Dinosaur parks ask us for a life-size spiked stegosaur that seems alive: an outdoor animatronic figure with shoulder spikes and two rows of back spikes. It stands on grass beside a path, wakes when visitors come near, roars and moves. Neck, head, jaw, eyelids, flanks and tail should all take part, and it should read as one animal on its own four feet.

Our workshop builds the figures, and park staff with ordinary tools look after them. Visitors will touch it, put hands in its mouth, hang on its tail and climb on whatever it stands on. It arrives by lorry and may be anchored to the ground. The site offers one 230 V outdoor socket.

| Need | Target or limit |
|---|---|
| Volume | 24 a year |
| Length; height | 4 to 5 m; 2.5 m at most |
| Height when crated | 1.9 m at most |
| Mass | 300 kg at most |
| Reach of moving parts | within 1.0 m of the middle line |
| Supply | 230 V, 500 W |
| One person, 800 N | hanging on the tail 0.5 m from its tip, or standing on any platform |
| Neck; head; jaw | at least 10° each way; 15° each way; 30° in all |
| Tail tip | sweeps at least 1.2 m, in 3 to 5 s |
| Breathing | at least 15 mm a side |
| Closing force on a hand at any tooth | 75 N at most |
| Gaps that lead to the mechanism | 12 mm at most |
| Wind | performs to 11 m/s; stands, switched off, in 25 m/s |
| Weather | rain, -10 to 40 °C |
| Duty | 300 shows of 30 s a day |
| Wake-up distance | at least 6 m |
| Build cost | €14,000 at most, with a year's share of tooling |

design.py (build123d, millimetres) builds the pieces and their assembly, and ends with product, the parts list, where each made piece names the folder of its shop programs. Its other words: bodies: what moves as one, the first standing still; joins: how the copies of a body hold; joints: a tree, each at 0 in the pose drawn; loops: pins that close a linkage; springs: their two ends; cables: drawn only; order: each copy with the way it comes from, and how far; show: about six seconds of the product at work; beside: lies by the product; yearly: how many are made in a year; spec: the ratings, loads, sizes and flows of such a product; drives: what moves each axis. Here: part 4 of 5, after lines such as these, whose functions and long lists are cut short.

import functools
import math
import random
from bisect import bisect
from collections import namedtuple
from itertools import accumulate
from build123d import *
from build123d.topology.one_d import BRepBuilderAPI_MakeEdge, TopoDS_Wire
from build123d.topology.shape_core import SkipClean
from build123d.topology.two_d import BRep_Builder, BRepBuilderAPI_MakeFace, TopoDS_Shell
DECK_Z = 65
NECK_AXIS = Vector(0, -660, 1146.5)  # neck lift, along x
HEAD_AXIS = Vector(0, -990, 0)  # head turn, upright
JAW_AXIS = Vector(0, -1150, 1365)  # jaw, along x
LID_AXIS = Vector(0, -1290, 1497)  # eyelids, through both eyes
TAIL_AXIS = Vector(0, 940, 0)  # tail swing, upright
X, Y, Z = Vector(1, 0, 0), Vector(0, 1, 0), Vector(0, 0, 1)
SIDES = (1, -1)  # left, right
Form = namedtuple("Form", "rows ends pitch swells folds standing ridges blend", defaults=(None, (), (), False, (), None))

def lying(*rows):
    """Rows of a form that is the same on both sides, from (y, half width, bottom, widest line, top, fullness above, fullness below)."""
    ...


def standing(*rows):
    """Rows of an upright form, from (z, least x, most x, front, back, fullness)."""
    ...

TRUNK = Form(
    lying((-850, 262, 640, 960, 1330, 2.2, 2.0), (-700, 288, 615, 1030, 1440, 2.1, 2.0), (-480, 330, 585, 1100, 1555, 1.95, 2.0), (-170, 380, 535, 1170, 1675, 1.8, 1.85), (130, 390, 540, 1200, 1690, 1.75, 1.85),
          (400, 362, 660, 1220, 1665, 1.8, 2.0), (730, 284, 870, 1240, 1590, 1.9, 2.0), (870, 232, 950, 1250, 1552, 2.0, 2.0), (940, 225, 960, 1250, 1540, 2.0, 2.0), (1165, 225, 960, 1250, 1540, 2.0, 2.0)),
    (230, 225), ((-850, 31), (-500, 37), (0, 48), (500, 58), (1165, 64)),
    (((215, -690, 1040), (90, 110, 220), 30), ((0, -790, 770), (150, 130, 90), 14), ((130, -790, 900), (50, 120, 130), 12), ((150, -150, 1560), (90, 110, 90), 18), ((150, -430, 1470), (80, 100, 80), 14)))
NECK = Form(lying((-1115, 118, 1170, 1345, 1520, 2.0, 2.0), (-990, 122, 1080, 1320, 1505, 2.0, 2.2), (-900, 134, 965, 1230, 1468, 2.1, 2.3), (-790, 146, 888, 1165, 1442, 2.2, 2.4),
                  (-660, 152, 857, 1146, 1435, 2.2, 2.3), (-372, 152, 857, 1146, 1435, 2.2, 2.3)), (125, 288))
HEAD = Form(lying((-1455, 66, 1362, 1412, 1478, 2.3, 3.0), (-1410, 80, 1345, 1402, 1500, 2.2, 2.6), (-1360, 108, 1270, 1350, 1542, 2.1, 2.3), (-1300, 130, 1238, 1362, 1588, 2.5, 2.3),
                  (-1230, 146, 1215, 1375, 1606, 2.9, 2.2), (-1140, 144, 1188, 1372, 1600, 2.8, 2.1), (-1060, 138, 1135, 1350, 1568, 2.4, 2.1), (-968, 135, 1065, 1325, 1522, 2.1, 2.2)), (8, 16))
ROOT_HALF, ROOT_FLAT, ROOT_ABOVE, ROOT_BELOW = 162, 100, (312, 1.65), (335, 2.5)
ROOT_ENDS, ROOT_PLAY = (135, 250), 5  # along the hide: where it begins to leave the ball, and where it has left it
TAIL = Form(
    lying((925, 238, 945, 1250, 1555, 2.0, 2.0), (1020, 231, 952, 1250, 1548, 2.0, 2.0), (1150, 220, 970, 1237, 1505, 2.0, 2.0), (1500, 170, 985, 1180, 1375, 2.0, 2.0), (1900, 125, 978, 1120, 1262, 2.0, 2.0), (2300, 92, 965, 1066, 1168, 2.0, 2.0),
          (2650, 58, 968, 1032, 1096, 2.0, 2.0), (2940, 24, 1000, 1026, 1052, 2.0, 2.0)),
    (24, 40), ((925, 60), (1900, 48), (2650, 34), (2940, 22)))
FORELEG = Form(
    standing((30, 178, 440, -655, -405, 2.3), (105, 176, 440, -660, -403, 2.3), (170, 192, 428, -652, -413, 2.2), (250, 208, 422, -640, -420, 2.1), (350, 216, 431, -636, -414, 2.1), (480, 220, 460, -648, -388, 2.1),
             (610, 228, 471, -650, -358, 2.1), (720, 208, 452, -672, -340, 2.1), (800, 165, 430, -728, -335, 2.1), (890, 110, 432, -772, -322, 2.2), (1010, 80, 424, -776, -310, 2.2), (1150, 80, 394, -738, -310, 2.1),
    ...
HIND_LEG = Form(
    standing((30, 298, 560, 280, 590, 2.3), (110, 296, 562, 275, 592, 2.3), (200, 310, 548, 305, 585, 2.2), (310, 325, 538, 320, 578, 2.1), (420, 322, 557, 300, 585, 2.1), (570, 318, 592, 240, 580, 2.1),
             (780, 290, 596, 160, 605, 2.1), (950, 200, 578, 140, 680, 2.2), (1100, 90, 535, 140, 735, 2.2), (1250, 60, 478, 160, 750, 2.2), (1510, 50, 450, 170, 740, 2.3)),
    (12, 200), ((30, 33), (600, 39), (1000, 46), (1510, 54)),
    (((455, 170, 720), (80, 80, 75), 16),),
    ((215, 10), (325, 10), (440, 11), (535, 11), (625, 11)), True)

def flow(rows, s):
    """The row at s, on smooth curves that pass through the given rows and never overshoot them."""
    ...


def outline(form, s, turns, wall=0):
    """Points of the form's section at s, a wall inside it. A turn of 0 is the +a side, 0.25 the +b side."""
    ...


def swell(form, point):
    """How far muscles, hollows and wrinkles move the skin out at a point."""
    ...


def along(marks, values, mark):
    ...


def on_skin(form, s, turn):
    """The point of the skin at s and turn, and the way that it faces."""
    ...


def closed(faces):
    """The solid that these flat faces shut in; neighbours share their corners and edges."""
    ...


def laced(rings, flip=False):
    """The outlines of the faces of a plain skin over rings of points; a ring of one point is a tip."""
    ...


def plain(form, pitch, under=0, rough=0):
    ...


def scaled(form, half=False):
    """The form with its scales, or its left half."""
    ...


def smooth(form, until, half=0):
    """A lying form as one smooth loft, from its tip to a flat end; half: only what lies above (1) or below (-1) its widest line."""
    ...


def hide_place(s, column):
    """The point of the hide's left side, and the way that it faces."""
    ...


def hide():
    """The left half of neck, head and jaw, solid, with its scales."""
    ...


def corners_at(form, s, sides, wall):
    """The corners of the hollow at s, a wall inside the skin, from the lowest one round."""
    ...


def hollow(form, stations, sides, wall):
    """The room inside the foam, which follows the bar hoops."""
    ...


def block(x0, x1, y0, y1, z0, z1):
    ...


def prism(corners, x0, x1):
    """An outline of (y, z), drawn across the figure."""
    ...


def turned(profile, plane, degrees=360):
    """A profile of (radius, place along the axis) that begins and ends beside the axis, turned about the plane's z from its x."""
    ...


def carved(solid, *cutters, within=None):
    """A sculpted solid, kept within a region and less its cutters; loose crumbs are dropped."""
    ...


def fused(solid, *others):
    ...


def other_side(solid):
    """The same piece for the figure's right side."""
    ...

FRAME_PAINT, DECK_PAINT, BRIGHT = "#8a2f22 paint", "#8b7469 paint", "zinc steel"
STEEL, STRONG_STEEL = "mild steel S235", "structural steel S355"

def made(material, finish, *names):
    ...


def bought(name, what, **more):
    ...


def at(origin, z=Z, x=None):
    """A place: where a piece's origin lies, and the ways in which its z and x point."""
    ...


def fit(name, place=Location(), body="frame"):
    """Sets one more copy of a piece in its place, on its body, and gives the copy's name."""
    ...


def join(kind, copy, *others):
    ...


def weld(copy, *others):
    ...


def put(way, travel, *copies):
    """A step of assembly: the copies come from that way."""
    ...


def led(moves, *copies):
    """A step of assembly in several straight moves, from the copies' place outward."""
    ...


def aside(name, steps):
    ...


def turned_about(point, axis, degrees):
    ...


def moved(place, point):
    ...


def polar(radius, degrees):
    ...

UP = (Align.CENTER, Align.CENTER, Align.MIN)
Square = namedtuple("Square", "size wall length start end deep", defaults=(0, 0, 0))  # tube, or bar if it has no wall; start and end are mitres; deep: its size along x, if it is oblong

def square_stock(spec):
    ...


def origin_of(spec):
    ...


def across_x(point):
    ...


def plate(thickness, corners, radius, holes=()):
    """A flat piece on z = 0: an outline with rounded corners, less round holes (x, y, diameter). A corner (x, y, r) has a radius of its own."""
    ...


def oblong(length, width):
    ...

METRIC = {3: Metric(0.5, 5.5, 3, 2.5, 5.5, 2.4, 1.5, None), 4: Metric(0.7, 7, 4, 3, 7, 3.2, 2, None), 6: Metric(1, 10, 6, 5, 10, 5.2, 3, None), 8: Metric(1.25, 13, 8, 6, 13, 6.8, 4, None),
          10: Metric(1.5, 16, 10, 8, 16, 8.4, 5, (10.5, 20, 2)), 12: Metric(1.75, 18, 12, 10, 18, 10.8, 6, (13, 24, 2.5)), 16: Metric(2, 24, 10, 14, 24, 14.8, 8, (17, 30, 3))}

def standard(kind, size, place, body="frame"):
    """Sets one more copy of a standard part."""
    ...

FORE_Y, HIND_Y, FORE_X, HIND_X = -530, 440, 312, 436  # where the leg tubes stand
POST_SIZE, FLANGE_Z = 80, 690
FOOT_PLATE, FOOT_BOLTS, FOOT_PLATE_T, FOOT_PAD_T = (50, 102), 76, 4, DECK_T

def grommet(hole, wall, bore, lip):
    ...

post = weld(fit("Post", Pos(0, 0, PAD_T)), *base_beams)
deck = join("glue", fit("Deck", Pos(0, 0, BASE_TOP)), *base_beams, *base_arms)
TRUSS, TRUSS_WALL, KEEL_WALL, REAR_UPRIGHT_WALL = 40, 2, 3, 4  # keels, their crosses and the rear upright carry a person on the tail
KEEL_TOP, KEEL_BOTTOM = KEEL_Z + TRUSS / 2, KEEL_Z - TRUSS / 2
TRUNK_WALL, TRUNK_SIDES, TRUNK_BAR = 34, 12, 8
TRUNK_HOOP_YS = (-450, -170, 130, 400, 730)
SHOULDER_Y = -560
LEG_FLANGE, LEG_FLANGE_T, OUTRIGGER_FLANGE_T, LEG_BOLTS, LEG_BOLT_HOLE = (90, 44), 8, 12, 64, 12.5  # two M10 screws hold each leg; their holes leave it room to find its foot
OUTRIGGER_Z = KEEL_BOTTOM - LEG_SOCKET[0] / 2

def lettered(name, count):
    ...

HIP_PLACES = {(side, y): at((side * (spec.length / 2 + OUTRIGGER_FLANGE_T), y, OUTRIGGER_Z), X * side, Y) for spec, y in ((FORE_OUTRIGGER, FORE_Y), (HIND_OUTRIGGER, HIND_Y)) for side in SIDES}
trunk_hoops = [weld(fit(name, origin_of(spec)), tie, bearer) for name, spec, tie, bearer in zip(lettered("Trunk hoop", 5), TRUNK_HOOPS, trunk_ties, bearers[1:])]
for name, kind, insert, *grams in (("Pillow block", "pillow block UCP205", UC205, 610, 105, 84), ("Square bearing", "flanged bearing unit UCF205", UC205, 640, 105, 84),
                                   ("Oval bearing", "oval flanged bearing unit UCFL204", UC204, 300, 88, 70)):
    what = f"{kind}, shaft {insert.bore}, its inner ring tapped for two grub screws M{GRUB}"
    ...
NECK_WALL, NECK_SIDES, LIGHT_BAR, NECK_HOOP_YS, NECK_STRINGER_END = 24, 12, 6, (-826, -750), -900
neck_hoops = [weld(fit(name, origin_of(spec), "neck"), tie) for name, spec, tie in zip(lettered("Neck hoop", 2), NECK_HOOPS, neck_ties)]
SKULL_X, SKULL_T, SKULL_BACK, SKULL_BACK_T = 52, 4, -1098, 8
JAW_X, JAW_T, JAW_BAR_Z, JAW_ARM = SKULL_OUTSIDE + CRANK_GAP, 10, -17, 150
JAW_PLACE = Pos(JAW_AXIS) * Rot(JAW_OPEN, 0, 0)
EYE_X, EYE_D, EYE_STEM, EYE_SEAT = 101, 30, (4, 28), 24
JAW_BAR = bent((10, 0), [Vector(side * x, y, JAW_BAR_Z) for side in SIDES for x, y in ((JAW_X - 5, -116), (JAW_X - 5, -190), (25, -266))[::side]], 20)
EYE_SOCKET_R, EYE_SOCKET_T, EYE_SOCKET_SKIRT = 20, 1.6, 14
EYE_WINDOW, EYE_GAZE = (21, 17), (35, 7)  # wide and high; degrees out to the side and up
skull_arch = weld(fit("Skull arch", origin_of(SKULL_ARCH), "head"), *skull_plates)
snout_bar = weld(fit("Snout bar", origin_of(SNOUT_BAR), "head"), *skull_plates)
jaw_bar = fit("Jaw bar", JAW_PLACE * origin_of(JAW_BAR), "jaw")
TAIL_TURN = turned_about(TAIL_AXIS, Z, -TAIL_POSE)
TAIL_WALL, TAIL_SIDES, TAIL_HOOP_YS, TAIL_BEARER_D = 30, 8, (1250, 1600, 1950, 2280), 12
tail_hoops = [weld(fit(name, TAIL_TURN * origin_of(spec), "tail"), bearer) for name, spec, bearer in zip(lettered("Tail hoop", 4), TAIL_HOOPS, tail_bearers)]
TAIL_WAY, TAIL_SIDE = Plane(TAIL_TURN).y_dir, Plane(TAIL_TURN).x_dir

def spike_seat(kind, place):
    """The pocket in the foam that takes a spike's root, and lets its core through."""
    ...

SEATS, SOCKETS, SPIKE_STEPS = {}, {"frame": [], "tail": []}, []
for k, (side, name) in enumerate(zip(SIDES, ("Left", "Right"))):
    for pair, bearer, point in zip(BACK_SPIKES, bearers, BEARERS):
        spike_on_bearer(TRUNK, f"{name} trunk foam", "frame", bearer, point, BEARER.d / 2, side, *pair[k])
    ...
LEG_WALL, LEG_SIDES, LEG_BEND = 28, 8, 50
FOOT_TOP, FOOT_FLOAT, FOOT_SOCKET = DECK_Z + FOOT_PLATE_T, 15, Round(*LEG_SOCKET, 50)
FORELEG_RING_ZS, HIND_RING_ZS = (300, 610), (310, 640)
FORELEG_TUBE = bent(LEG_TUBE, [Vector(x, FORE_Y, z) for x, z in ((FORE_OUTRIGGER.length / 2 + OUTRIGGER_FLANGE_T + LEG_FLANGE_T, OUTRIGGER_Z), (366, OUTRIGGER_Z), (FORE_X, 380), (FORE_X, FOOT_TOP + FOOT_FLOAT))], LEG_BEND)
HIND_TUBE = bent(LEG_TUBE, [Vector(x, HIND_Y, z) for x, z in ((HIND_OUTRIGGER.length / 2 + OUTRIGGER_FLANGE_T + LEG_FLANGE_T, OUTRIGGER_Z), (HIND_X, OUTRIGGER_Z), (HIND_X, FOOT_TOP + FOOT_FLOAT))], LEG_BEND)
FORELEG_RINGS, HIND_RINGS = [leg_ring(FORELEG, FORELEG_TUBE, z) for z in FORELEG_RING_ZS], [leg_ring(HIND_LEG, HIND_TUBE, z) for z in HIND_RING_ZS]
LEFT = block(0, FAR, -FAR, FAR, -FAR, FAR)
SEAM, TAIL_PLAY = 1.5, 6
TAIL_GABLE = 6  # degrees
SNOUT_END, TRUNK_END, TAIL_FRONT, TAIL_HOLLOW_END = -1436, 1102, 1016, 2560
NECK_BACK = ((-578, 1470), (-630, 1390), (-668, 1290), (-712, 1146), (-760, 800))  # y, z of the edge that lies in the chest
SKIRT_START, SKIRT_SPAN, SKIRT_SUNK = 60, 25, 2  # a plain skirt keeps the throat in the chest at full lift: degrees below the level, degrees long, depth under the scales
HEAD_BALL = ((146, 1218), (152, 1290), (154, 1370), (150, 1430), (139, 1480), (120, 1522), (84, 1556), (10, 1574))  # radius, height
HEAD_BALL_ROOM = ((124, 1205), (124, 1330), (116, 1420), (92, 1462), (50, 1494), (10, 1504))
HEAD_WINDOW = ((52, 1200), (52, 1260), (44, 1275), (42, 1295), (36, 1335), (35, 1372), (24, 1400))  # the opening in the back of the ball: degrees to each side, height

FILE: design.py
THROAT_R, JAW_DRUM_R = 180, 150  # the jaw's foam begins so far from the head's axis, and from its own
DRAIN = 12
CLADDING_R, CLADDING_ZS, CLADDING_WAIST, BARK_STEP, BARK_CRACK = 80, (270, 585), (340, 14), 7, 5
JAW_SWEEP = ((150, 106), (175, 103), (220, 90), (300, 66))  # the jaw's half width, by the distance from its axis
LINING_T, LINING_PLAY, LINING_BACK, PALATE_Z = 4, 2, -1195, 1392
MOUTH_ROOF = ((-1450, PALATE_Z), (-1243, PALATE_Z), (-1225, 1369), (-1220, 1369), (-1218, 1382), (-1213, 1395), (-1204, 1410), (-1100, 1410))  # y, z: the palate, and the fold at its back behind which the gum slides
UPPER_LIP = ((-1500, 1368), (-1436, 1366), (-1400, 1361), (-1365, 1352), (-1335, 1341), (-1311, 1328), (-1295, 1314))
SKULL_FLOOR = ((-1450, 1395), (-1205, 1395), (-1205, 1290), (-1080, 1290), (-1080, 1100), (-1450, 1100))  # the head's hollow lies above and behind this
# The orbit, in rings about the line of sight: (half width, half height, distance from the eye's middle). It rises from the lids' edges over two wrinkles to the brow.
ORBIT = ((12, 9, 8), (12.5, 9.5, 19), (15, 13, 22), (19, 18, 21), (22, 22, 16), (26, 26, 18), (30, 30, 16), (36, 34, 20), (43, 39, 32), (54, 48, 70))
JAW_LIP, JAW_TIP = -8, -290
JAW_BED = JAW_BAR_Z - JAW_BAR.section[0] / 2 + 1  # the floor of the jaw's pocket: the bar is glued a millimetre deep into it
JAW_THROAT = ((140, -150), (140, -40), (93, -40), (93, -86), (83, -101), (80, -119), (88, -137), (106, -149))  # x, y: beside the skin under the head
LID_LINKAGE_ROOM = ((-1308, 1502), (-1128, 1502), (-1128, 1554), (-1172, 1554), (-1296, 1525), (-1311, 1516))  # y, z: the sweep of the eyelids' crank and rod


def trunk_room():
    return hollow(TRUNK, (-795, -750, -690, -560, *TRUNK_HOOP_YS, 875, 1000, 1070, TRUNK_END + 14), TRUNK_SIDES, TRUNK_WALL)


def neck_room():
    return hollow(NECK, (-1050, -990, -900, *NECK_HOOP_YS, -570), NECK_SIDES, NECK_WALL)


def head_room():
    return carved(hollow(HEAD, (-1420, -1385, -1345, -1300, -1230, -1140, -1060, -1000), 12, 22), prism(SKULL_FLOOR, -200, 200))


def tail_room():
    """Its roof has a low gable, so that the mould's halves meet on a slant where the spikes' cores pass."""
    rings, top = [corners_at(TAIL, s, TAIL_SIDES, TAIL_WALL) for s in (TAIL_FRONT + 20, *TAIL_HOOP_YS, TAIL_HOLLOW_END)], TAIL_SIDES // 2
    return closed(laced([[*ring[:top], Vector(0, ring[top].Y, ring[top].Z - ring[top].X * math.tan(math.radians(TAIL_GABLE))), *ring[top:]] for ring in rings], True))


def trunk_core():
    """The trunk just under its scales: the legs are fitted to this."""
    return plain(TRUNK, 75, 2)


def seats(foam):
    """The spike pockets of a foam piece, all drawn on the left side."""
    pockets = [spike_seat(*seat) for seat in SEATS.get(foam, ())]
    return [other_side(pocket) for pocket in pockets] if foam.startswith("Right") else pockets


def root_arch(radius, full, play):
    """The profile of the ball of the neck's root, so much larger."""
    return [(ROOT_FLAT + (radius + play - ROOT_FLAT) * way.X * reach, (ROOT_HALF + play) * way.Y * reach)
            for way in (polar(1, 90 * k / 7) for k in range(-7, 8)) for reach in [(abs(way.X) ** full + abs(way.Y) ** full) ** (-1 / full)]]


def chest_socket():
    """The room in which the neck's root turns: all round at its upper size, and under the axis at its lower."""
    return [turned(root_arch(*ROOT_ABOVE, ROOT_PLAY), Plane(NECK_AXIS, Y, X)), turned(root_arch(*ROOT_BELOW, ROOT_PLAY + 0.5), Plane(NECK_AXIS, -Y, X), 180)]


def drain(y, low, high):
    return Solid.make_cylinder(DRAIN / 2, high - low, Plane((-1, y, low), -X, Z))


def trunk_insides():
    """What the core of the trunk's mould forms."""
    ways = [*((y, OUTRIGGER_Z - 15, LEG_FLANGE[0] / 2 + 6, 45) for y in (FORE_Y, HIND_Y)), (SHOULDER_Y, KEEL_TOP + TRUSS + 10, 12, 12)]  # for the legs' flanges and the shoulder spike's core
    windows = [closed(laced([[Vector(x, y + a, z + b) for a, b in oblong(2 * (half + draft), 2 * (high + draft))] for x, draft in ((200, 14), (420, 0))])) for y, z, half, high in ways]
    end = closed(laced([[Vector(x, y, z) for x, y in ((-10, TRUNK_END), (400, TRUNK_END + 30), (400, 1300), (-10, 1300))] for z in (800, 1700)]))
    return [trunk_room(), *chest_socket(), Solid.make_cylinder(CLADDING_R + 1, 200, Plane.XY.offset(450)), *windows, drain(-220, 480, 640), drain(150, 480, 640), end]


@functools.cache
def trunk_half():
    return carved(scaled(TRUNK, True), *trunk_insides())


def make_left_trunk_foam():
    return carved(trunk_half(), *seats("Left trunk foam"))


def make_right_trunk_foam():
    return other_side(carved(trunk_half(), *seats("Right trunk foam")))


def about_head(profile):
    return turned(profile, Plane(HEAD_AXIS, -X, Z))


def head_region(play=0):
    """The ball at the back of the head, and all in front of it from the ball's foot up."""
    (radius, foot), *rest = HEAD_BALL
    ball = about_head([(radius + play, foot - play), *((r + play, z + play * (r < radius)) for r, z in rest)])
    return fused(ball, block(-250, 250, -1600, HEAD_AXIS.Y - 8 + play, foot - play, 1700)).clean()


def neck_outside():
    beyond = carved(block(-250, 250, -1600, HEAD_AXIS.Y - 100, 900, 1300), about_head([(THROAT_R - SEAM, 800), (THROAT_R - SEAM, 1400)]))
    skirt = carved(turned(root_arch(*ROOT_BELOW, -SKIRT_SUNK), Plane(NECK_AXIS, (-Y).rotate(Axis.X, SKIRT_START), X), SKIRT_SPAN), within=LEFT)
    return carved(fused(hide(), skirt), beyond, prism([*NECK_BACK, (-400, NECK_BACK[-1][1]), (-400, NECK_BACK[0][1])], -10, 250), *seats("Left neck foam"))


def neck_insides():
    return [neck_room(), head_region(SEAM)]


@functools.cache
def make_left_neck_foam():
    return carved(neck_outside(), *neck_insides())


def make_right_neck_foam():
    return other_side(make_left_neck_foam())


def on_jaw(y, z):
    """Where a point of the shut jaw lies when it is open, as (y, z)."""
    return tuple(moved(JAW_PLACE, Vector(0, y, z)))[1:]


def jaw_sweep(grown=0):
    """The room through which the jaw swings, so much wider."""
    return turned([*((r, -half - grown) for r, half in JAW_SWEEP), *((r, half + grown) for r, half in JAW_SWEEP[::-1])], Plane(JAW_AXIS, Y, X))


def gape():
    """All that lies under the upper lip and in front of the cheeks."""
    drum = [(JAW_AXIS.Y - p.X, JAW_AXIS.Z - p.Y) for p in (polar(JAW_DRUM_R - SEAM, angle) for angle in range(26, 91, 8))]
    return prism([*UPPER_LIP, *drum, (JAW_AXIS.Y, 1000), (UPPER_LIP[0][0], 1000)], -260, 260)


def lining_seat():
    (front_y, front_z), (back_y, back_z) = on_jaw(-300, JAW_LIP - SEAM), on_jaw(0, JAW_LIP - SEAM)
    floor = [(y, along((front_y, back_y), (front_z, back_z), y)) for y in (LINING_BACK, front_y)]
    return carved(jaw_sweep(LINING_PLAY + LINING_T), within=prism([(SNOUT_END + LINING_T, PALATE_Z + LINING_T), (LINING_BACK, PALATE_Z + LINING_T), *floor, (SNOUT_END + LINING_T, front_z)], -200, 200))


def mouth():
    """The room inside the lining, with a notch for the tongue's root."""
    room = carved(jaw_sweep(LINING_PLAY), within=prism([*MOUTH_ROOF, (MOUTH_ROOF[-1][0], 1100), (MOUTH_ROOF[0][0], 1100)], -200, 200))
    reach = GUM_CURL[1] + TONGUE_ROOT[1] + LINING_PLAY
    notch = [(JAW_AXIS.Y - p.X, JAW_AXIS.Z + p.Y) for p in (polar(reach, 19), polar(reach, 30), polar(40, 60), polar(40, -10), polar(reach + 30, 0), polar(reach + 30, 13.5))]
    return fused(room, prism(notch, -TONGUE_ROOT[0] - LINING_PLAY, TONGUE_ROOT[0] + LINING_PLAY))


def past_snout():
    return block(-260, 260, -1700, SNOUT_END, 1000, 1700)


def orbit():
    sight = Pos(LID_AXIS + X * EYE_X) * Rot(-EYE_GAZE[1], 0, 0) * Rot(0, 0, EYE_GAZE[0])
    return closed(laced([[moved(sight, Vector(half * p.X, 0.3 * max(half - 19, 0) * p.X - out, high * p.Y + 0.2 * (half - 12) * p.X)) for p in (polar(1, 15 * k) for k in range(24))] for half, high, out in ORBIT]))


def head_outside():
    return carved(hide(), gape(), past_snout(), orbit(), *seats("Left head foam"), within=head_region())


def head_insides():
    eye = LID_AXIS + X * EYE_X
    eye_room = turned([(EYE_SOCKET_R + 1, -50), *((p.X, p.Y) for p in (polar(EYE_SOCKET_R, angle) for angle in range(0, 90, 14)))], Plane(eye, Y, X))
    bracket = block(50, EYE_X + 9, eye.Y - 11, eye.Y + 11, eye.Z - EYE_SEAT - SKULL_T - 2, eye.Z - 5)
    window = closed(laced([[HEAD_AXIS + Z * z + p for p in (Vector(-10, -10), polar(230, 90 - angle), Vector(-10, 240))] for angle, z in HEAD_WINDOW]))
    jaw_way = prism([on_jaw(y, z) for y, z in ((-170, 0), (-20, 0), (-20, JAW_BAR_Z - 12), (-170, JAW_BAR_Z - 12))], -10, JAW_X + JAW_T + 4)
    lips = block(-10, JAW_SWEEP[-1][1] + LINING_T + LINING_PLAY, SNOUT_END - 5, SNOUT_END + 2 * LINING_T, 1300, PALATE_Z)
    return [head_room(), about_head(HEAD_BALL_ROOM), window, lining_seat(), lips, jaw_way, eye_room, bracket, prism(LID_LINKAGE_ROOM, 50, 85)]


@functools.cache
def make_left_head_foam():
    return carved(head_outside(), *head_insides())


def make_right_head_foam():
    return other_side(make_left_head_foam())


def tail_insides():
    _, half, bottom, top, mid, *_ = flow(TRUNK.rows, TAIL_AXIS.Y)
    socket = turned([((half + TAIL_PLAY) * p.X, mid + (top - mid + TAIL_PLAY) * p.Y) for p in (polar(1, angle) for angle in range(-85, 86, 10))], Plane(TAIL_AXIS, -X, Z))
    front = closed(laced([[Vector(x, y, z) for x, y in ((-10, 880), (400, 880), (400, TAIL_FRONT - 14), (-10, TAIL_FRONT + 14))] for z in (800, 1700)]))
    return [tail_room(), socket, front, drain(TAIL_HOOP_YS[-1] + 40, 940, 1020)]


@functools.cache
def make_left_tail_foam():
    return carved(scaled(TAIL, True), *tail_insides(), *seats("Left tail foam"))


def make_right_tail_foam():
    return other_side(make_left_tail_foam())


def leg_side(form, way):
    """All that lies above the deck, outside (1) or inside (-1) a leg's middle."""
    line = [((x0 + x1) / 2, max(z, DECK_Z)) for z, x0, x1, *_ in form.rows]
    corners = [*line, (line[-1][0], 1700), (line[-1][0] + way * 600, 1700), (line[0][0] + way * 600, DECK_Z)]
    with BuildPart() as region:
        with BuildSketch(Plane.XZ):
            Polygon(*corners[::-way], align=None)
        extrude(amount=1000, both=True)
    return region.solid()


def leg_room(form):
    rings, top = (FORELEG_RING_ZS, (730, 860, 1000, 1090)) if form is FORELEG else (HIND_RING_ZS, (780, 950, 1100, 1250, 1380))
    return hollow(form, (50, 120, *rings, *top), LEG_SIDES, LEG_WALL)


def leg_seats(form):
    """The pockets for a left leg's claws, and for the shoulder's spike."""
    pocket = closed(laced([claw_section(reach, *CLAW[0][1:], inset) for reach, inset in ((1, 2), (60, -2))]))
    return [*(claw_place(*claw) * pocket for claw in (FORE_CLAWS if form is FORELEG else HIND_CLAWS)), *(seats("Left foreleg outer foam") if form is FORELEG else ())]

def leg_half(form, way):
    return carved(scaled(form), leg_room(form), trunk_core(), *leg_seats(form), *(chest_socket() if form.blend and way < 0 else ()), within=leg_side(form, way))


@functools.cache
def make_left_foreleg_outer_foam():
    return leg_half(FORELEG, 1)


@functools.cache
def make_left_foreleg_inner_foam():
    return leg_half(FORELEG, -1)


@functools.cache
def make_left_hind_leg_outer_foam():
    return leg_half(HIND_LEG, 1)


@functools.cache
def make_left_hind_leg_inner_foam():
    return leg_half(HIND_LEG, -1)


def make_right_foreleg_outer_foam():
    return other_side(make_left_foreleg_outer_foam())


def make_right_foreleg_inner_foam():
    return other_side(make_left_foreleg_inner_foam())


def make_right_hind_leg_outer_foam():
    return other_side(make_left_hind_leg_outer_foam())


def make_right_hind_leg_inner_foam():
    return other_side(make_left_hind_leg_inner_foam())


# ---- Mouth. The jaw's pieces are drawn shut, about its axis.
BEAK = Form(lying((-1522, 62, 1363, 1398, 1470, 2.3, 3.0), (-1470, 69, 1364, 1406, 1482, 2.3, 3.0), (-1400, 76, 1366, 1412, 1492, 2.3, 3.0)), (62, 20), None)
BEAK_WALL = 3
BEAK_HOLLOW = ((101, 1150), (101, 1338), (89, 1367), (56, 1385), (20, PALATE_Z))  # x, z: the arch of its underside, at its back
LOWER_BEAK = Form(lying((-366, 64, -46, JAW_LIP, 30, 2.0, 2.3), (JAW_TIP, 66, -52, JAW_LIP, 30, 2.0, 2.3), (-250, 76, -58, JAW_LIP, 30, 2.0, 2.3)), (66, 10), None)
# The gum is dished: its rims rise toward the cheeks as the lower lips. Rows: (y, half width, height of the rims). Its back curls up about the jaw's axis and shuts the throat.
GUM = ((-361, 9, 0), (-358, 20, 1), (-351, 32, 2), (-338, 45, 3), (-318, 57, 3), (-290, 65, 4), (-255, 76, 6), (-220, 87, 10), (-185, 98, 16), (-155, 104, 22), (-125, 105, 23), (-100, 105, 15), (-80, 105, 3), (-58, 105, 1))
GUM_CURL, GUM_FLOOR = (62, 67, 39), 2  # inner and outer radius, degrees
TONGUE_BED, TONGUE_ROOT = GUM_FLOOR, (42, 12, 59)  # the root runs up the curl: half width, height, degrees
TONGUE = Form(lying((-300, 19, -6, TONGUE_BED, 16, 2.4, 2.0), (-240, 29, -8, TONGUE_BED, 20, 2.6, 2.0), (-170, 40, -8, TONGUE_BED, 24, 2.8, 2.0), (-50, 44, -8, TONGUE_BED, 24, 2.8, 2.0)), (30, 10), None,
              (((0, -180, 20), (15, 110, 14), -10),))
TEETH, TOOTH_PITCH, TOOTH, TEETH_STRIP = 9, 11.5, (9.5, 11), (11, 3.5)
TEETH_START, TEETH_TURN = Vector(64, -92, GUM_FLOOR), 5


def as_shut(solid):
    """A solid of the open mouth, turned back to the jaw's own axes."""
    return JAW_PLACE.inverse() * solid


def jaw_pocket():
    """The hollow in the jaw's foam for its frame."""
    half = ((JAW_X + JAW_T, -70), (JAW_X + JAW_T, -JAW_ARM - 3), (JAW_X + 2, -192), (31, -274))
    corners = [*half, *((-x, y) for x, y in half[::-1])]
    return closed(laced([[Vector(x, y, z) for x, y in corners] for z in (0, JAW_BED)]))


def jaw_insides():
    """The room for the floor of the head, the pocket, and the cuts that blunt the throat's thin edges."""
    edge = closed(laced([[Vector(x + wider, y, z) for x, y in JAW_THROAT] for z, wider in ((10, -3), (-200, 0))]))
    return [Solid.make_cylinder(JAW_DRUM_R, 400, Plane((-200, 0, 0), Y, X)), jaw_pocket(), edge, other_side(edge)]


def jaw_outside():
    """The hide under the mouth, from the throat to the lower beak, as it lies when the jaw is shut."""
    region = carved(jaw_sweep(), about_head([(THROAT_R, 900), (THROAT_R, 1500)]), within=JAW_PLACE * block(-10, 150, JAW_TIP, -60, -200, JAW_LIP + 4))
    half = as_shut(carved(hide(), within=region))
    return fused(half, other_side(half))


def make_jaw_foam():
    return carved(jaw_outside(), *jaw_insides(), block(-200, 200, -500, 200, JAW_LIP, 400))


def make_lower_beak():
    return carved(smooth(LOWER_BEAK, JAW_TIP, -1), carved(plain(LOWER_BEAK, 14, BEAK_WALL), within=block(-100, 100, -400, 0, -100, JAW_LIP - BEAK_WALL)))


def about_jaw(radius):
    """The room round the jaw's axis and straight under it."""
    return fused(Solid.make_cylinder(radius, 300, Plane((-150, 0, 0), Y, X)), block(-150, 150, -radius, radius, -100, 0)).clean()


def make_gum():
    inner, outer, degrees = GUM_CURL
    sections, core = [], about_jaw(inner)
    for y, half, rim in GUM:
        side = [(half, JAW_LIP), (0.99 * half, (rim + JAW_LIP) / 2), (0.94 * half, rim), (0.84 * half, (rim + GUM_FLOOR) / 2), (0.72 * half, GUM_FLOOR + rim / 12), (0.55 * half, GUM_FLOOR), (0.3 * half, GUM_FLOOR)]
        points = [Vector(x, y, z) for x, z in (*side, (0, GUM_FLOOR), *((-x, z) for x, z in side[::-1]))]
        sections.append(Face(Wire([Edge.make_spline(points, parameters=list(range(len(points)))), Edge.make_line(points[-1], points[0])])))
    with BuildPart() as gum:
        loft(sections)
        with BuildSketch(Plane.XY.rotated((3, 0, 0))), Locations((0, 2 - (inner + outer) / 2)):
            Rectangle(2 * GUM[-1][1] + 2, outer - inner + 4)
        revolve(axis=-Axis.X, revolution_arc=degrees + 3)
        add(core, mode=Mode.SUBTRACT)
    return gum.part


def make_tongue():
    (half, high, degrees), blade, core = TONGUE_ROOT, smooth(TONGUE, -GUM_CURL[0] + 2, 1), about_jaw(GUM_CURL[1])
    with BuildPart() as tongue:
        with BuildSketch(Plane.XY.rotated((-4, 0, 0))), Locations((0, 1 - GUM_CURL[1])):
            Ellipse(half, high + 1)
        revolve(axis=-Axis.X, revolution_arc=degrees - 4)
        add(blade)
        add(core, mode=Mode.SUBTRACT)
    return tongue.part


def make_tooth_row():
    with BuildPart() as row:
        with BuildSketch():
            SlotOverall(TEETH * TOOTH_PITCH + 2, TEETH_STRIP[0])
        extrude(amount=TEETH_STRIP[1])
        with Locations((0, 0, TEETH_STRIP[1])), GridLocations(TOOTH_PITCH, 0, TEETH, 1):
            Cone(TOOTH[0] / 2, 1.5, TOOTH[1], align=UP)
    return row.part


def make_beak():
    """A shell that is open at its back."""
    def under(grown):
        arch = [Vector(x + grown, SNOUT_END + 2, z + grown) for x, z in BEAK_HOLLOW]
        corners = [*arch, *map(across_x, arch[::-1])]
        return closed(laced([corners, [p + Vector(0, -100, -80) for p in corners]]))

    return carved(smooth(BEAK, SNOUT_END), under(0), carved(plain(BEAK, 14, BEAK_WALL), under(1.5 * BEAK_WALL)))


def lining_outside():
    return carved(lining_seat(), gape())


def make_mouth_lining():
    """Palate and inner cheeks, drawn square to the open jaw, the way that its core leaves."""
    return carved(as_shut(lining_outside()), as_shut(mouth()))


# ---- Claws and the small cones of the flanks and thighs
# A claw leaves its toe level and curves down to a blunt point on the deck. Rows: (reach forward, half width, bottom, top)
CLAW = ((0, 37, 6, 80), (18, 40, 3, 81), (36, 39, 1, 73), (52, 34, 1, 59), (65, 26, 1, 43), (74, 16, 2, 27), (78, 6, 6, 16))
CLAW_WALL = 4
FORE_CLAWS = ((350, -655, 12), (248, -648, -16), (184, -592, -58))  # x, y, and the way in which it points
HIND_CLAWS = ((503, 333, 32), (430, 305, 0), (357, 333, -32))
# Cones are keeled along the body and lean toward its tail; on the neck they flatten to scutes: half length, half width, height, lean
CONES = {"Large cone": (44, 31, 50, 14), "Small cone": (31, 22, 36, 9), "Keeled scute": (42, 24, 30, 20), "Neck scute": (24, 15, 17, 8)}
CONE_RAYS, CONE_WALL, CONE_SUNK, CONE_SCATTER = 22, 2.5, 5, 25  # each is set by eye, turned by up to so many degrees
CONE_VENT = 0.3  # of its glue face's size: the hole that lets the powder out
CONE_PLACES = (
    *((TRUNK, y, round_it, "Large cone") for y, round_it in ((0, 34), (-240, 31), (-370, 30), (40, 8), (-30, -13))), *((TRUNK, y, round_it, "Small cone") for y, round_it in ((125, 13), (-190, 8), (-200, -12))),
    *((HIND_LEG, z, round_it, "Small cone") for z, round_it in ((1256, -35), (1280, -8), (1030, -20), (1000, 0), (975, 20), (890, -33), (880, 6), (830, -14), (1180, 12))),
    (HIND_LEG, 1010, -58, "Keeled scute"), (FORELEG, 1200, -78, "Keeled scute"), (FORELEG, 1280, -25, "Large cone"), (FORELEG, 1000, 8, "Small cone"))
SCUTE_PLACES = (("neck", 225, 21), ("neck", 175, 17), ("neck", 258, 24), ("head", 420, 23))  # foam, place along the hide, column


def claw_place(x, y, turn):
    return Pos(x, y, DECK_Z) * Rot(0, 0, turn)


def claw_section(reach, half, bottom, top, inset=0):
    """An egg's outline, broad below."""
    return [Vector((half - inset) * p.X * (1 - 0.16 * p.Y), -reach, (bottom + top) / 2 + ((top - bottom) / 2 - inset) * p.Y) for p in (polar(1, 30 * k - 90) for k in range(12))]


def make_claw():
    outside, inside = ([Face(Wire([Edge.make_spline(claw_section(*row, wall), periodic=True, parameters=list(range(13)))])) for row in rows] for rows, wall in ((CLAW, 0), (CLAW[:-2], CLAW_WALL)))
    with BuildPart() as claw:
        loft(outside)
        loft(inside, mode=Mode.SUBTRACT)
    return claw.part


def cone(half_length, half_width, height, lean):
    """A horn on a pointed oval, with a keel along its length and uneven furrows down its sides."""
    dice = random.Random(height)
    rim = [Vector(half_length * p.X, half_width * p.Y * (0.6 + 0.4 * abs(p.Y))) * (1 - dice.uniform(0.01, 0.09) * (k % (CONE_RAYS // 2) % 2))
           for k in range(CONE_RAYS) for p in [polar(1, 360 * (k + dice.uniform(-0.3, 0.3)) / CONE_RAYS)]]
    rings = [[p * size + Vector(lean * t * t, 0, height * t) for p in rim] for t, size in ((0, 1), (0.16, 0.96), (0.45, 0.7), (0.75, 0.38), (0.95, 0.12))]
    size = 1 - CONE_WALL / half_width
    vent = [[p * CONE_VENT + Z * z for p in rim] for z in (-1, CONE_WALL - 0.5)]
    room = closed(laced([*vent, *([p * size + Z * 0.5 for p in points] for points in rings[1:]), [Vector(lean, 0, height) * size + Z * 0.5]]))
    return carved(closed(laced([*rings, [Vector(lean, 0, height)]])), room)


def make_large_cone():
    return cone(*CONES["Large cone"])


def make_small_cone():
    return cone(*CONES["Small cone"])


def make_keeled_scute():
    return cone(*CONES["Keeled scute"])


def make_neck_scute():
    return cone(*CONES["Neck scute"])


# Boulders are cut in flat facets. Each has a plan of (x, y), the fall of its top along x and y, and levels: (height, share of the plan's size, shift along x and y).
Boulder = namedtuple("Boulder", "plan fall levels")
BOULDERS = (
    Boulder(((-545, -120), (-500, -290), (-300, -372), (-40, -392), (200, -380), (450, -300), (500, -90), (360, 90), (0, 180), (-440, 110)), (0, 0), ((50, 1.02, 0, 0), (84, 0.95, 0, 4), (118, 0.85, -20, 26))),  # apron
    Boulder(((-535, -130), (-490, -250), (-385, -285), (-215, -250), (-170, -60), (-260, 80), (-470, 50)), (-0.08, -0.1), ((60, 0.93, 0, 6), (124, 0.93, 0, 6), (142, 0.98, 0, 0), (192, 1, 0, 0), (248, 0.9, 2, 14), (266, 0.62, 14, 30))),
    Boulder(((-430, -40), (-385, -135), (-220, -160), (-90, -70), (-100, 100), (-350, 100)), (-0.1, -0.05), ((40, 1.08, 0, 0), (270, 0.98, 0, 0), (298, 0.82, 8, 6), (308, 0.55, 20, 14))),
    Boulder(((-235, -190), (-170, -280), (-62, -272), (-18, -190), (-30, -40), (-200, -30)), (0.04, -0.1), ((90, 0.86, -6, 0), (150, 0.9, -6, -6), (200, 0.94, -4, -2), (280, 1, 2, 16), (312, 0.8, 0, 34))),
    Boulder(((-95, -185), (20, -240), (165, -285), (295, -225), (372, -70), (300, 70), (-30, 80)), (0.07, -0.08), ((90, 0.9, 0, 14), (156, 0.9, 0, 14), (176, 0.98, 0, 2), (218, 1, 0, 0), (266, 0.84, -14, 22), (274, 0.6, -20, 40))),
    Boulder(((-110, -70), (-10, -150), (170, -165), (320, -135), (365, -20), (280, 110), (-90, 130)), (0.11, -0.06), ((40, 1, 0, 14), (254, 0.94, 0, 8), (266, 1, 0, 0), (286, 0.96, 0, 8), (310, 0.68, 30, 22))),
    Boulder(((-150, -300), (-90, -362), (50, -378), (158, -340), (178, -230), (60, -160), (-120, -180)), (-0.03, -0.16), ((60, 0.97, 0, 4), (104, 0.96, 0, 4), (122, 1, 0, 0), (160, 0.9, 8, 14), (172, 0.62, 12, 30))),  # ledge
    Boulder(((-235, -60), (235, -60), (240, 300), (205, 540), (90, 665), (-100, 660), (-215, 500), (-240, 240)), (0, 0.03), ((45, 1, 0, 0), (150, 0.96, 0, -8), (166, 0.88, 0, -24), (246, 0.8, 0, -48), (270, 0.58, 0, -70))))
ROCK_LEDGES = -132  # only the front has overhangs, which a slide of the mould forms; behind this the boulders are battered
ROCK_ROOM = Boulder(((-450, -170), (-200, -200), (-25, -165), (230, -190), (310, -40), (208, 110), (185, 480), (60, 625), (-80, 620), (-190, 460), (-208, 75), (-440, 25)), (0, 0), ((40, 1.02, 0, 0), (150, 0.94, 0, -10), (248, 0.72, 0, -55)))
ROCK_NOTCH = (20, 500, DECK_Z + 22)  # the notch at the back that lets the loom out: half width, where it begins, roof


def boulder(stone, scatter=0):
    dice, middle = random.Random(stone.plan[0][0]), sum((Vector(p) for p in stone.plan), Vector()) / len(stone.plan)
    rings = [[middle + out + Vector(x, y, z - out.dot(Vector(stone.fall)) + dice.uniform(-scatter, scatter)) for out in ((Vector(p) - middle) * size for p in stone.plan)] for z, size, x, y in stone.levels]
    for k in (k for k, (_, y) in enumerate(stone.plan) if y > ROCK_LEDGES):
        for lower, upper in zip(rings[-2::-1], rings[::-1]):
            if (upper[k] - lower[k]).dot(out := (Vector(stone.plan[k]) - middle).normalized()) > -3:
                lower[k] = Vector(upper[k].X, upper[k].Y, lower[k].Z) + out * 3
    rings.append([(p + sum(rings[-1], Vector()) / len(rings[-1])) / 2 + Z * 3 for p in rings[-1]])
    bottom, top = ([sum(points, Vector()) / len(points)] for points in (rings[0], rings[-1]))
    return closed(laced([bottom, *rings, top]))


@functools.cache
def rock_outside():
    return fused(*(boulder(stone, 5) for stone in BOULDERS))


def rock_insides():
    half, start, roof = ROCK_NOTCH
    return [boulder(ROCK_ROOM), block(-half, half, start, 800, 0, roof), Solid.make_cylinder(CLADDING_R + 2, 500)]


def rock_region(way):
    return block(-700, 700, *sorted((0, way * 800)), DECK_Z, 500)


def make_front_rock():
    return carved(rock_outside(), *rock_insides(), within=rock_region(-1))


def make_rear_rock():
    return carved(rock_outside(), *rock_insides(), within=rock_region(1))


def cladding_outside():
    dice, (bottom, top) = random.Random(3), CLADDING_ZS
    furrows, rings = [dice.uniform(0, 4) for _ in range(28)], []
    for z in range(bottom, top + 1, BARK_STEP):
        cracks = [dice.randrange(28) for _ in range(3)] if len(rings) % 2 else []  # short cuts across the bark
        waist = CLADDING_WAIST[1] * math.exp(-((z - CLADDING_WAIST[0]) / 14) ** 2)
        rings.append([polar(CLADDING_R - max(deep + BARK_CRACK * any((k - c) % 28 < 3 for c in cracks), waist), 360 * (k + 0.5) / 28) + Z * z for k, deep in enumerate(furrows)])
    return closed(laced(rings))


def post_way():
    return block(-POST_SIZE, POST_SIZE / 2, -POST_SIZE / 2, POST_SIZE / 2, 0, FLANGE_Z)


def make_post_cladding():
    return carved(cladding_outside(), post_way(), within=LEFT)


SKIN, PINK = "#a1938a paint", "#d9778f paint"
made(STEEL, FRAME_PAINT, "Foreleg tube", "Hind leg tube", "Leg flange", "Foot plate", "Foot socket", *lettered("Foreleg ring", 2), *lettered("Hind leg ring", 2))
made("foam", SKIN, "Jaw foam", *(f"{side} {part} foam" for side in ("Left", "Right") for part in ("trunk", "neck", "head", "tail")))
made("foam", SKIN, *(f"{side} {leg} {half} foam" for side in ("Left", "Right") for leg in ("foreleg", "hind leg") for half in ("outer", "inner")))
made("foam", PINK, "Mouth lining", "Gum")
made("foam", "#e089a0 paint", "Tongue")
made("foam", "#a68a72 paint", "Front rock", "Rear rock", "Post cladding")
made("PA12", "#5b5057 paint", "Beak", "Lower beak")
made("PA12", "#453c42 paint", "Claw")
made("PA12", "#96877e paint", *CONES)
made("PA12", "#f0dcd6 paint", "Tooth row")

ROCK_STEPS = [put(-Y, 600, join("glue", fit("Front rock"), deck)), put(Y, 200, join("glue", fit("Rear rock"), deck, "Front rock-1"))]
claddings = [join("glue", fit("Post cladding", Rot(0, 0, turn)), post) for turn in (0, 180)]
HEAD_FOAM_STEPS, FOAM_STEPS, TAIL_FOAM_STEPS, LEG_STEPS, TRIM_STEPS = [], [], [], [], []
for k, (side, name) in enumerate(zip(SIDES, ("Left", "Right"))):
    out, flip = X * side, Location() if side > 0 else Rot(0, 180, 0)
    foam = {HEAD: f"{name} head foam-1", NECK: f"{name} neck foam-1", TRUNK: join("glue", fit(f"{name} trunk foam"), *trunk_hoops)}
    FOAM_STEPS.append(put(out, 500, foam[TRUNK]))
    for form, leg, tube, rings, claws, x, y in ((FORELEG, "foreleg", FORELEG_TUBE, FORELEG_RINGS, FORE_CLAWS, FORE_X, FORE_Y), (HIND_LEG, "hind leg", HIND_TUBE, HIND_RINGS, HIND_CLAWS, HIND_X, HIND_Y)):
        pole = fit(f"{leg.capitalize()} tube", turned_about(Y * y, Z, 90 - 90 * side) * origin_of(tube))
        hip, hip_seats = weld(fit("Leg flange", HIP_PLACES[side, y]), pole), [HIP_PLACES[side, y] * Pos(way * LEG_BOLTS / 2, 0, LEG_FLANGE_T) for way in SIDES]
        bars = [weld(fit(ring_name, Pos(0, 0, spec.points[0].Z) * flip * Pos(spec.points[0].X, spec.points[0].Y)), pole) for ring_name, spec in zip(lettered(f"{leg.capitalize()} ring", 2), rings)]
        ankle = fit("Foot socket", Pos(side * x, y, FOOT_TOP))
        sole = weld(fit("Foot plate", Pos(side * x, y, DECK_Z)), ankle)
        inner = join("glue", fit(f"{name} {leg} inner foam"), foam[TRUNK], deck)
        foam[form] = join("glue", fit(f"{name} {leg} outer foam"), inner, foam[TRUNK], *bars)
        LEG_STEPS += [led([Z * 2, out * 90, Z * 110, out * 400], inner), aside(f"{name} {leg} foot", [put(Z, 50, sole), put(Z, 50, ankle)]),
                      aside(f"{name} {leg}", [put(Z, 50, pole), put(-Z, 700, bars[1]), put(-Z, 400, bars[0]), put(-Z, 60, f"@{name} {leg} foot"), put(-out, 30, hip)]), led([out * (130 if form is FORELEG else 96), Z * 90, out * 300], f"@{name} {leg}"),
                      put(out, 250, *(standard("Washer", "M10", seat) for seat in hip_seats)), put(out, 250, *(standard("Cap screw", "M10x25", seat * Pos(0, 0, METRIC[10].washer[2])) for seat in hip_seats)),
                      led([Z * 100, out * 500], *(standard("Hexagon bolt", "M8x12", Pos(side * x, y + way * FOOT_BOLTS / 2, FOOT_TOP)) for way in SIDES)), put(out, 400, foam[form])]
        for claw_x, claw_y, turn in claws:
            place = claw_place(side * claw_x, claw_y, side * turn)
            TRIM_STEPS.append(put((Z - Plane(place).y_dir * 2).normalized(), 60, join("glue", fit("Claw", place), foam[form] if claw_x > x else inner)))
    horns = [*((kind, "frame", foam[form], on_skin(form, s, round_it / 360)) for form, s, round_it, kind in CONE_PLACES),
             *(("Neck scute", part, f"{name} {part} foam-1", hide_place(s, column)) for part, s, column in SCUTE_PLACES)]
    for j, (kind, body, bed, spot) in enumerate(horns):
        point, way = (Vector(side * v.X, v.Y, v.Z) for v in spot)
        place = at(point - way * CONE_SUNK, way, Z.cross(way) * side) * Rot(0, 0, side * CONE_SCATTER * math.sin(2 * j + k))
        TRIM_STEPS.append(put(way, 40, join("glue", fit(kind, place, body), bed)))
    eye_socket = join("glue", fit(f"{name} eye socket", Pos(LID_AXIS + out * EYE_X), "head"), foam[HEAD])
    HEAD_FOAM_STEPS += [aside(f"{name} face", [put(Z, 50, join("glue", fit(f"{name} head foam", body="head"), skull_arch, snout_bar)), put(-out, 130, eye_socket)]), put(out, 300, f"@{name} face")]
    FOAM_STEPS.insert(0, put(out, 300, join("glue", fit(f"{name} neck foam", body="neck"), *neck_hoops)))
    TAIL_FOAM_STEPS.append(put(TAIL_SIDE * side, 400, join("glue", fit(f"{name} tail foam", TAIL_TURN, "tail"), *tail_hoops)))
for part in ("trunk", "neck", "head", "tail"):
    join("glue", f"Left {part} foam-1", f"Right {part} foam-1")

JAW_UP = Plane(JAW_PLACE).z_dir
jaw_foam = join("glue", fit("Jaw foam", JAW_PLACE, "jaw"), jaw_bar)
lower_beak = join("glue", fit("Lower beak", JAW_PLACE, "jaw"), jaw_foam)
gum = join("glue", fit("Gum", JAW_PLACE, "jaw"), jaw_foam, lower_beak)
tongue = join("glue", fit("Tongue", JAW_PLACE, "jaw"), gum)
teeth = [join("glue", fit("Tooth row", JAW_PLACE * Pos(side * TEETH_START.X, TEETH_START.Y, TEETH_START.Z) * Rot(0, 0, -90 - side * TEETH_TURN) * Pos(TEETH * TOOTH_PITCH / 2, 0), "jaw"), gum) for side in SIDES]
lining = join("glue", fit("Mouth lining", JAW_PLACE, "head"), "Left head foam-1", "Right head foam-1")
beak = join("glue", fit("Beak", body="head"), "Left head foam-1", "Right head foam-1")
JAW_WAY = -Plane(JAW_PLACE).y_dir
MOUTH_STEPS = [put(JAW_WAY, 350, lining), put(-JAW_UP, 150, jaw_foam), put(JAW_WAY, 80, lower_beak), put(JAW_WAY, 320, gum), put(JAW_WAY, 320, tongue), put(JAW_WAY, 260, *teeth)]

# ---- Rock loudspeaker
SPEAKER = Form(
    standing((-20, -170, 196, -128, 125, 3.0), (60, -150, 198, -126, 122, 3.0), (150, -114, 198, -120, 110, 3.0), (236, -66, 198, -108, 92, 3.1), (304, -18, 190, -94, 74, 3.2)), (10, 30), None,
    (((38, -120, 122), (85, 40, 75), 5), ((18, -105, 240), (45, 45, 26), -17), ((-34, -108, 196), (20, 45, 34), -12), ((150, -100, 165), (18, 50, 60), -7), ((40, -20, 306), (60, 90, 30), 8), ((125, -50, 300), (25, 70, 20), -6)), (), True,
    ((13, ((-92, -87, 150, 3), (-66, -82, 205, 11), (-38, -84, 245, 15), (-4, -87, 278, 15), (50, -87, 288, 16), (104, -99, 278, 12), (170, -84, 272, 7))),  # the crest round its hollow face
     (11, ((-140, -86, 20, 7), (-114, -92, 90, 10), (-92, -87, 150, 6))), (10, ((-86, -117, 30, -6), (-70, -109, 130, -6))), (10, ((52, -103, 262, 5), (74, -111, 218, 8), (128, -109, 196, 6))),
     (11, ((176, -87, 20, 6), (168, -95, 110, 9), (184, -76, 215, 7)))))
SPEAKER_GRAIN, SPEAKER_PITS = 11, 4.5  # the size of the stone's facets, and the depth of its pits
SPEAKER_BASE_T = 3
SPEAKER_DRAIN, SPEAKER_DRAIN_OFFSET = 8, 22  # a hole in the base on each side of the baffle lets out the rain that the grille lets in
SPEAKER_PLACE, SPEAKER_WALL, SPEAKER_GRILLE = Pos(-781, -290, SPEAKER_BASE_T) * Rot(0, 0, -6), 4, Vector(38, 0, 122)
SPEAKER_CELLS = (  # x, z of each opening's corners, from the grille's middle
    ((-10, 58), (7, 60), (11, 71), (-1, 76), (-17, 72), (-24, 63)), ((-48, 35), (-36, 42), (-33, 56), (-39, 66), (-53, 57), (-58, 43)), ((22, 31), (35, 33), (47, 52), (40, 62), (25, 60), (12, 40)),
    ((-17, 10), (2, 24), (-1, 38), (-12, 47), (-24, 40), (-32, 20)), ((-71, -3), (-61, -3), (-51, 13), (-53, 22), (-68, 22), (-74, 6)), ((15, -16), (34, -7), (32, 11), (22, 19), (10, 11), (-3, -10)),
    ((52, -16), (74, -16), (77, 4), (72, 29), (63, 40), (49, 22)), ((-44, -32), (-26, -31), (-17, -19), (-20, -2), (-35, -8), (-48, -19)), ((-78, -48), (-67, -55), (-63, -41), (-70, -21), (-78, -15), (-83, -30)),
    ((-8, -49), (10, -50), (27, -46), (25, -29), (8, -30), (-9, -35)), ((47, -63), (63, -55), (74, -39), (60, -30), (45, -34)), ((-46, -73), (-35, -80), (-21, -75), (-23, -52), (-35, -47), (-47, -59)),
    ((-8, -82), (13, -84), (33, -73), (29, -59), (-9, -63)))
SPEAKER_ROSETTE, ROSETTE_PETALS, PETAL = Vector(132, 0, 246), 5, ((8, 0), (18, -8), (25, -4), (25, 4), (18, 8))
CELL_RIM = 5  # each opening has a raised rim, so high and wide
BAFFLE_Y, BAFFLE_T, BAFFLE_WIDTH, BAFFLE_H = -78, 4, 230, 215
SPEAKER_CABLE_HOLE, SPEAKER_INLET = 12, at(*on_skin(SPEAKER, 18, 0.215))  # at its back
DRIVER = (165, 146, 60, 80)  # flange, basket, depth, magnet


def speaker_face(x, z):
    """The point of the loudspeaker's front."""
    x0, x1, front, _, mid, full, _ = flow(SPEAKER.rows, z)
    point = Vector(x, mid + (front - mid) * (1 - abs((2 * x - x0 - x1) / (x1 - x0)) ** full) ** (1 / full), z)
    return point - Y * swell(SPEAKER, point)


def broken(points, edge):
    """The same outline with each corner cut off."""
    spans = [(p, q, min(edge / (q - p).length, 0.3)) for p, q in zip(points, [*points[1:], points[0]])]
    return [point for p, q, share in spans for point in (p + (q - p) * share, q + (p - q) * share)]


def speaker_cell(centre, corners):
    """The rim and the opening of one cell of the grille."""
    edge = broken([centre + Vector(x, 0, z) for x, z in corners], 3)
    middle = sum(edge, Vector()) / len(edge)
    levels = ((CELL_RIM + 1, 1), (CELL_RIM / 2, -CELL_RIM - SPEAKER_PITS / 2), (-1, -CELL_RIM - SPEAKER_PITS / 2))
    rim = [[speaker_face(q.X, q.Z) + Y * sunk for q in (p + (p - middle).normalized() * wider for p in edge)] for wider, sunk in levels]
    face = speaker_face(middle.X, middle.Z)
    return closed(laced([[face + Y], *rim, [face - Y * CELL_RIM]])), closed(laced([[p + Y * (face.Y + y) for p in edge] for y in (22, -40)]))


def make_speaker_shell():
    petals = [[tuple(Vector(p).rotate(Axis.Z, 360 * k / ROSETTE_PETALS + 50))[:2] for p in PETAL] for k in range(ROSETTE_PETALS)]
    rims, holes = zip(*(speaker_cell(centre, corners) for centre, cells in ((SPEAKER_GRILLE, SPEAKER_CELLS), (SPEAKER_ROSETTE, petals)) for corners in cells))
    baffle = block(SPEAKER_GRILLE.X - BAFFLE_WIDTH, SPEAKER_GRILLE.X + BAFFLE_WIDTH, BAFFLE_Y, BAFFLE_Y + BAFFLE_T, -30, BAFFLE_H)
    cut_out = Solid.make_cylinder(DRIVER[1] / 2, 3 * BAFFLE_T, Plane(SPEAKER_GRILLE + Y * (BAFFLE_Y - BAFFLE_T), z_dir=Y))
    with SkipClean():
        room = plain(SPEAKER._replace(ridges=SPEAKER.ridges[2:3]), 16, SPEAKER_WALL - 1) - (baffle - cut_out)
    inlet = Solid.make_cylinder(SPEAKER_CABLE_HOLE / 2, 5 * SPEAKER_WALL, Plane(SPEAKER_INLET).offset(-3 * SPEAKER_WALL))
    return carved(fused(plain(SPEAKER, SPEAKER_GRAIN, 0, SPEAKER_PITS), *rims), room, *holes, inlet, within=block(-300, 300, -300, 300, 0, 400))


def make_speaker_grommet():
    return grommet(SPEAKER_CABLE_HOLE, SPEAKER_WALL, 5, 0.6)


def make_speaker_base():
    drains = [(SPEAKER_GRILLE.X, BAFFLE_Y + BAFFLE_T / 2 + way * SPEAKER_DRAIN_OFFSET, SPEAKER_DRAIN) for way in SIDES]
    return plate(SPEAKER_BASE_T, [(p.X, p.Y) for p in outline(SPEAKER, 0, [k / 32 for k in range(32)], -4)], 0, drains)


def make_speaker_driver():
    flange, basket, depth, magnet = DRIVER
    with BuildPart() as driver:
        Cylinder(flange / 2, 3, align=UP)
        with Locations((0, 0, 3)):
            Cone(basket / 2, magnet / 2, depth / 2, align=UP)
            Cylinder(magnet / 2, depth, align=UP)
        Cone(basket / 2 - 3, 12, 15, align=UP, mode=Mode.SUBTRACT)
    return driver.part


made("PA12", "#4f5c7c paint", "Speaker shell")
made("ABS", "#4f5c7c paint", "Speaker base")
bought("Speaker driver", "weatherproof full-range loudspeaker 165 mm, 8 ohm, 30 W", material="steel and ferrite", finish="black plastic", grams=650)
bought("Speaker grommet", "open grommet for a 12 mm hole in a 4 mm wall, bore 5", material="rubber EPDM", finish="black rubber", grams=1)
speaker_shell = fit("Speaker shell", SPEAKER_PLACE)
speaker_grommet = join("glue", fit("Speaker grommet", SPEAKER_PLACE * SPEAKER_INLET), speaker_shell)
speaker_driver = join("glue", fit("Speaker driver", SPEAKER_PLACE * at(SPEAKER_GRILLE + Y * (BAFFLE_Y + BAFFLE_T), Y, X)), speaker_shell)
speaker_base = join("glue", fit("Speaker base", SPEAKER_PLACE * Pos(0, 0, -SPEAKER_BASE_T)), speaker_shell)
SPEAKER_STEPS = [aside("loudspeaker", [put(Z, 50, speaker_shell), put(Plane(SPEAKER_PLACE * SPEAKER_INLET).z_dir, 20, speaker_grommet),
                                       led([Plane(SPEAKER_PLACE).y_dir * 10, -Z * 220], speaker_driver), put(-Z, 30, speaker_base)]), put(Z, 400, "@loudspeaker")]


# ---- Control box: a sealed steel enclosure on a stand beside the figure, clear of the tail's sweep
# Stop button, main switch and lamp are on its lid, at hand height and facing away from the figure; all cables enter from below. It has no fan:
# at full load it sheds 25 W through its walls, and runs 14 K over the air. In the box's own frame z points out of the lid, and y down.
STAND, STAND_FOOT, STAND_FOOT_T, STAND_OFFSET, ANCHOR_HOLE = Vector(880, 1500), 200, 5, 40, 11  # the foot is pegged to the ground through its four holes
TUBE_PLUG = (5, 12, 0.1)  # head, shank, and how much its ribs are squeezed

STAND_POST, STAND_RAIL, STAND_RAIL_T = Square(30, 2, 1030), (270, 30), 3
BOX_SIZE, BOX_H, BOX_T, BOX_CORNER, BOX_Z = 300, 120, 1.25, 5, 900
BOX_PLACE = at(STAND + Vector(STAND_POST.size / 2 + STAND_RAIL_T, 0, BOX_Z), X, -Y)
BOX_OPENING, BOX_OPENING_R, GASKET, GASKET_SQUEEZED, COVER_SKIRT = 264, 30, (6, 4), 2.75, 12  # the gasket: wide, thick
BOX_RIM_Z = BOX_H - BOX_T - GASKET_SQUEEZED
BOSS, BOSS_THREAD, STUD = 10, 9, 8
COVER_SCREWS, PLATE_SCREWS, RAIL_SCREWS, SUPPLY_SCREWS = ([(a * x, b * y) for a in SIDES for b in SIDES] for x, y in ((140, 140), (90, 120), (120, 120), (75, 25)))
MOUNTING_PLATE, MOUNTING_T, MOUNTING_Z = 256, 2, BOX_T + BOSS
MOUNTING_PLACE = BOX_PLACE * Pos(0, 0, MOUNTING_Z)
BOX_BOSSES = [(at((x, y, z), way), d) for points, z, way, d in ((COVER_SCREWS, BOX_H - BOX_T, Z, 4), (PLATE_SCREWS, MOUNTING_Z, Z, 4), (RAIL_SCREWS, 0, -Z, 6)) for x, y in points]  # all are blind
PANEL_PLAY, M4_HOLE = 0.3, 4.5
SUPPLY_SIZE, SUPPLY_Y, SUPPLY_TERMINAL_Z = (232, 81, 31), -70, 18
BOARD_SIZE, BOARD_T, BOARD_Y, BOARD_LIFT = (240, 110), 1.6, 45, 8
BOARD_HOLES = [(x, y * (BOARD_SIZE[1] / 2 - 5)) for y, between in ((-1, (0,)), (1, (-33, 24, 79))) for x in (-BOARD_SIZE[0] / 2 + 5, *between, BOARD_SIZE[0] / 2 - 5)]
# The board's terminals: the six motors along its front edge, the rest at its left end and its rear edge
MOTORS = ("Neck", "Tail", "Head", "Jaw", "Breathing", "Eyelid")
TERMINALS = {**{name: (-42 + 28 * k, -40.5) for k, name in enumerate(MOTORS)}, "Supply": (-100, -42), "Pilot lamp": (-45, 48), "Stop button": (-20, 48), "Home switch": (10, 48), "Sound socket": (65, 48),
             "Sensor socket": (95, 48)}


def on_lid(x, y):
    return at((x, y, BOX_H), Z, X)


def underneath(x, z):
    return at((x, BOX_SIZE / 2, z), Y, X)


# Panel parts: (place, thread and its pitch, collar, how far it stands out, its body's length inside, what it is, finish, grams)
Fitting = namedtuple("Fitting", "place d pitch collar out inside what finish grams")
CONTROLS = {
    "Stop button": Fitting(on_lid(0, -30), 22, 1, 29, 42, 40, "emergency stop button 22 mm, mushroom head, twist release, 1 NC, 24 V, IP66", "red plastic", 50),
    "Main switch": Fitting(on_lid(-70, 60), 22, 1, 29, 26, 40, "rotary main switch 22 mm, 2 poles, 250 V 10 A, IP66", "black plastic", 60),
    "Pilot lamp": Fitting(on_lid(70, 60), 16, 1, 19, 5, 30, "pilot lamp 16 mm, LED, 24 V, IP67", "green plastic", 10)}
ENTRIES = {
    "Mains gland": Fitting(underneath(-112, 74), 16, 1.5, 22, 25, 9, "cable gland M16 for a 3 x 1.0 mains cord, IP68", "black plastic", 9),
    "Mains fuse": Fitting(underneath(-75, 50), 16, 1, 19, 14, 34, "sealed panel fuse holder with a fuse 5 x 20, T6.3 A, 250 V, IP67", "black plastic", 12),
    "Breather": Fitting(underneath(-35, 74), 16, 1.5, 22, 8, 9, "membrane breather and drain M16, IP66", "grey plastic", 6),
    "Motion socket": Fitting(underneath(20, 60), 28, 1.5, 36, 45, 20, "sealed circular connector 28 mm, 24 pins, 10 A, IP67, with its keyed plug", "black plastic", 70),
    "Sound socket": Fitting(underneath(68, 74), 16, 1, 19, 38, 16, "sealed circular connector 16 mm, 2 pins, 5 A, IP67, with its keyed plug", "nickel", 32),
    "Sensor socket": Fitting(underneath(108, 74), 16, 1, 19, 38, 16, "sealed circular connector 16 mm, 3 pins, 5 A, IP67, with its keyed plug", "nickel", 32)}
FITTINGS = CONTROLS | ENTRIES
EARTH_X, EARTH_Y = -115, -20  # the cord's earth stud, in the mounting plate
TRAY_STUD, COVER_STUD = underneath(-112, 32), on_lid(-110, 20)  # welded earth studs; the tray's reaches both ways, and takes the frame's wire outside
JUNCTION_SIZE = (180, 90, 45)
RIVET_NUT = (5.9, 9, 1, 11, 4.5, 4.7)  # M4: body, head across and thick, length, threaded length, bore of its neck
SENSOR_PLACE, SENSOR_D, SENSOR_H = Pos(665, 600, 0), 80, 110


def make_stand_foot():
    return plate(STAND_FOOT_T, oblong(STAND_FOOT, STAND_FOOT), 20, [(-STAND_OFFSET, 0, ANCHOR_HOLE), *((x, y, ANCHOR_HOLE) for x, y in oblong(STAND_FOOT - 40, STAND_FOOT - 40))])  # the first drains the post


def make_stand_post():
    return square_stock(STAND_POST)


def make_tube_plug():
    (head, shank, tight), size, wall = TUBE_PLUG, STAND_POST.size, STAND_POST.wall
    with BuildPart() as plug:
        with BuildSketch():
            RectangleRounded(size, size, 2 * wall)
        extrude(amount=head)
        fillet(plug.edges().group_by(Axis.Z)[-1], head / 2)
        with BuildSketch():
            RectangleRounded(size - 2 * wall + tight, size - 2 * wall + tight, wall + tight)
        extrude(amount=-shank)
    return plug.part


def make_stand_rail():
    return plate(STAND_RAIL_T, oblong(*STAND_RAIL), 5, [(side * RAIL_SCREWS[0][0], 0, 7) for side in SIDES])
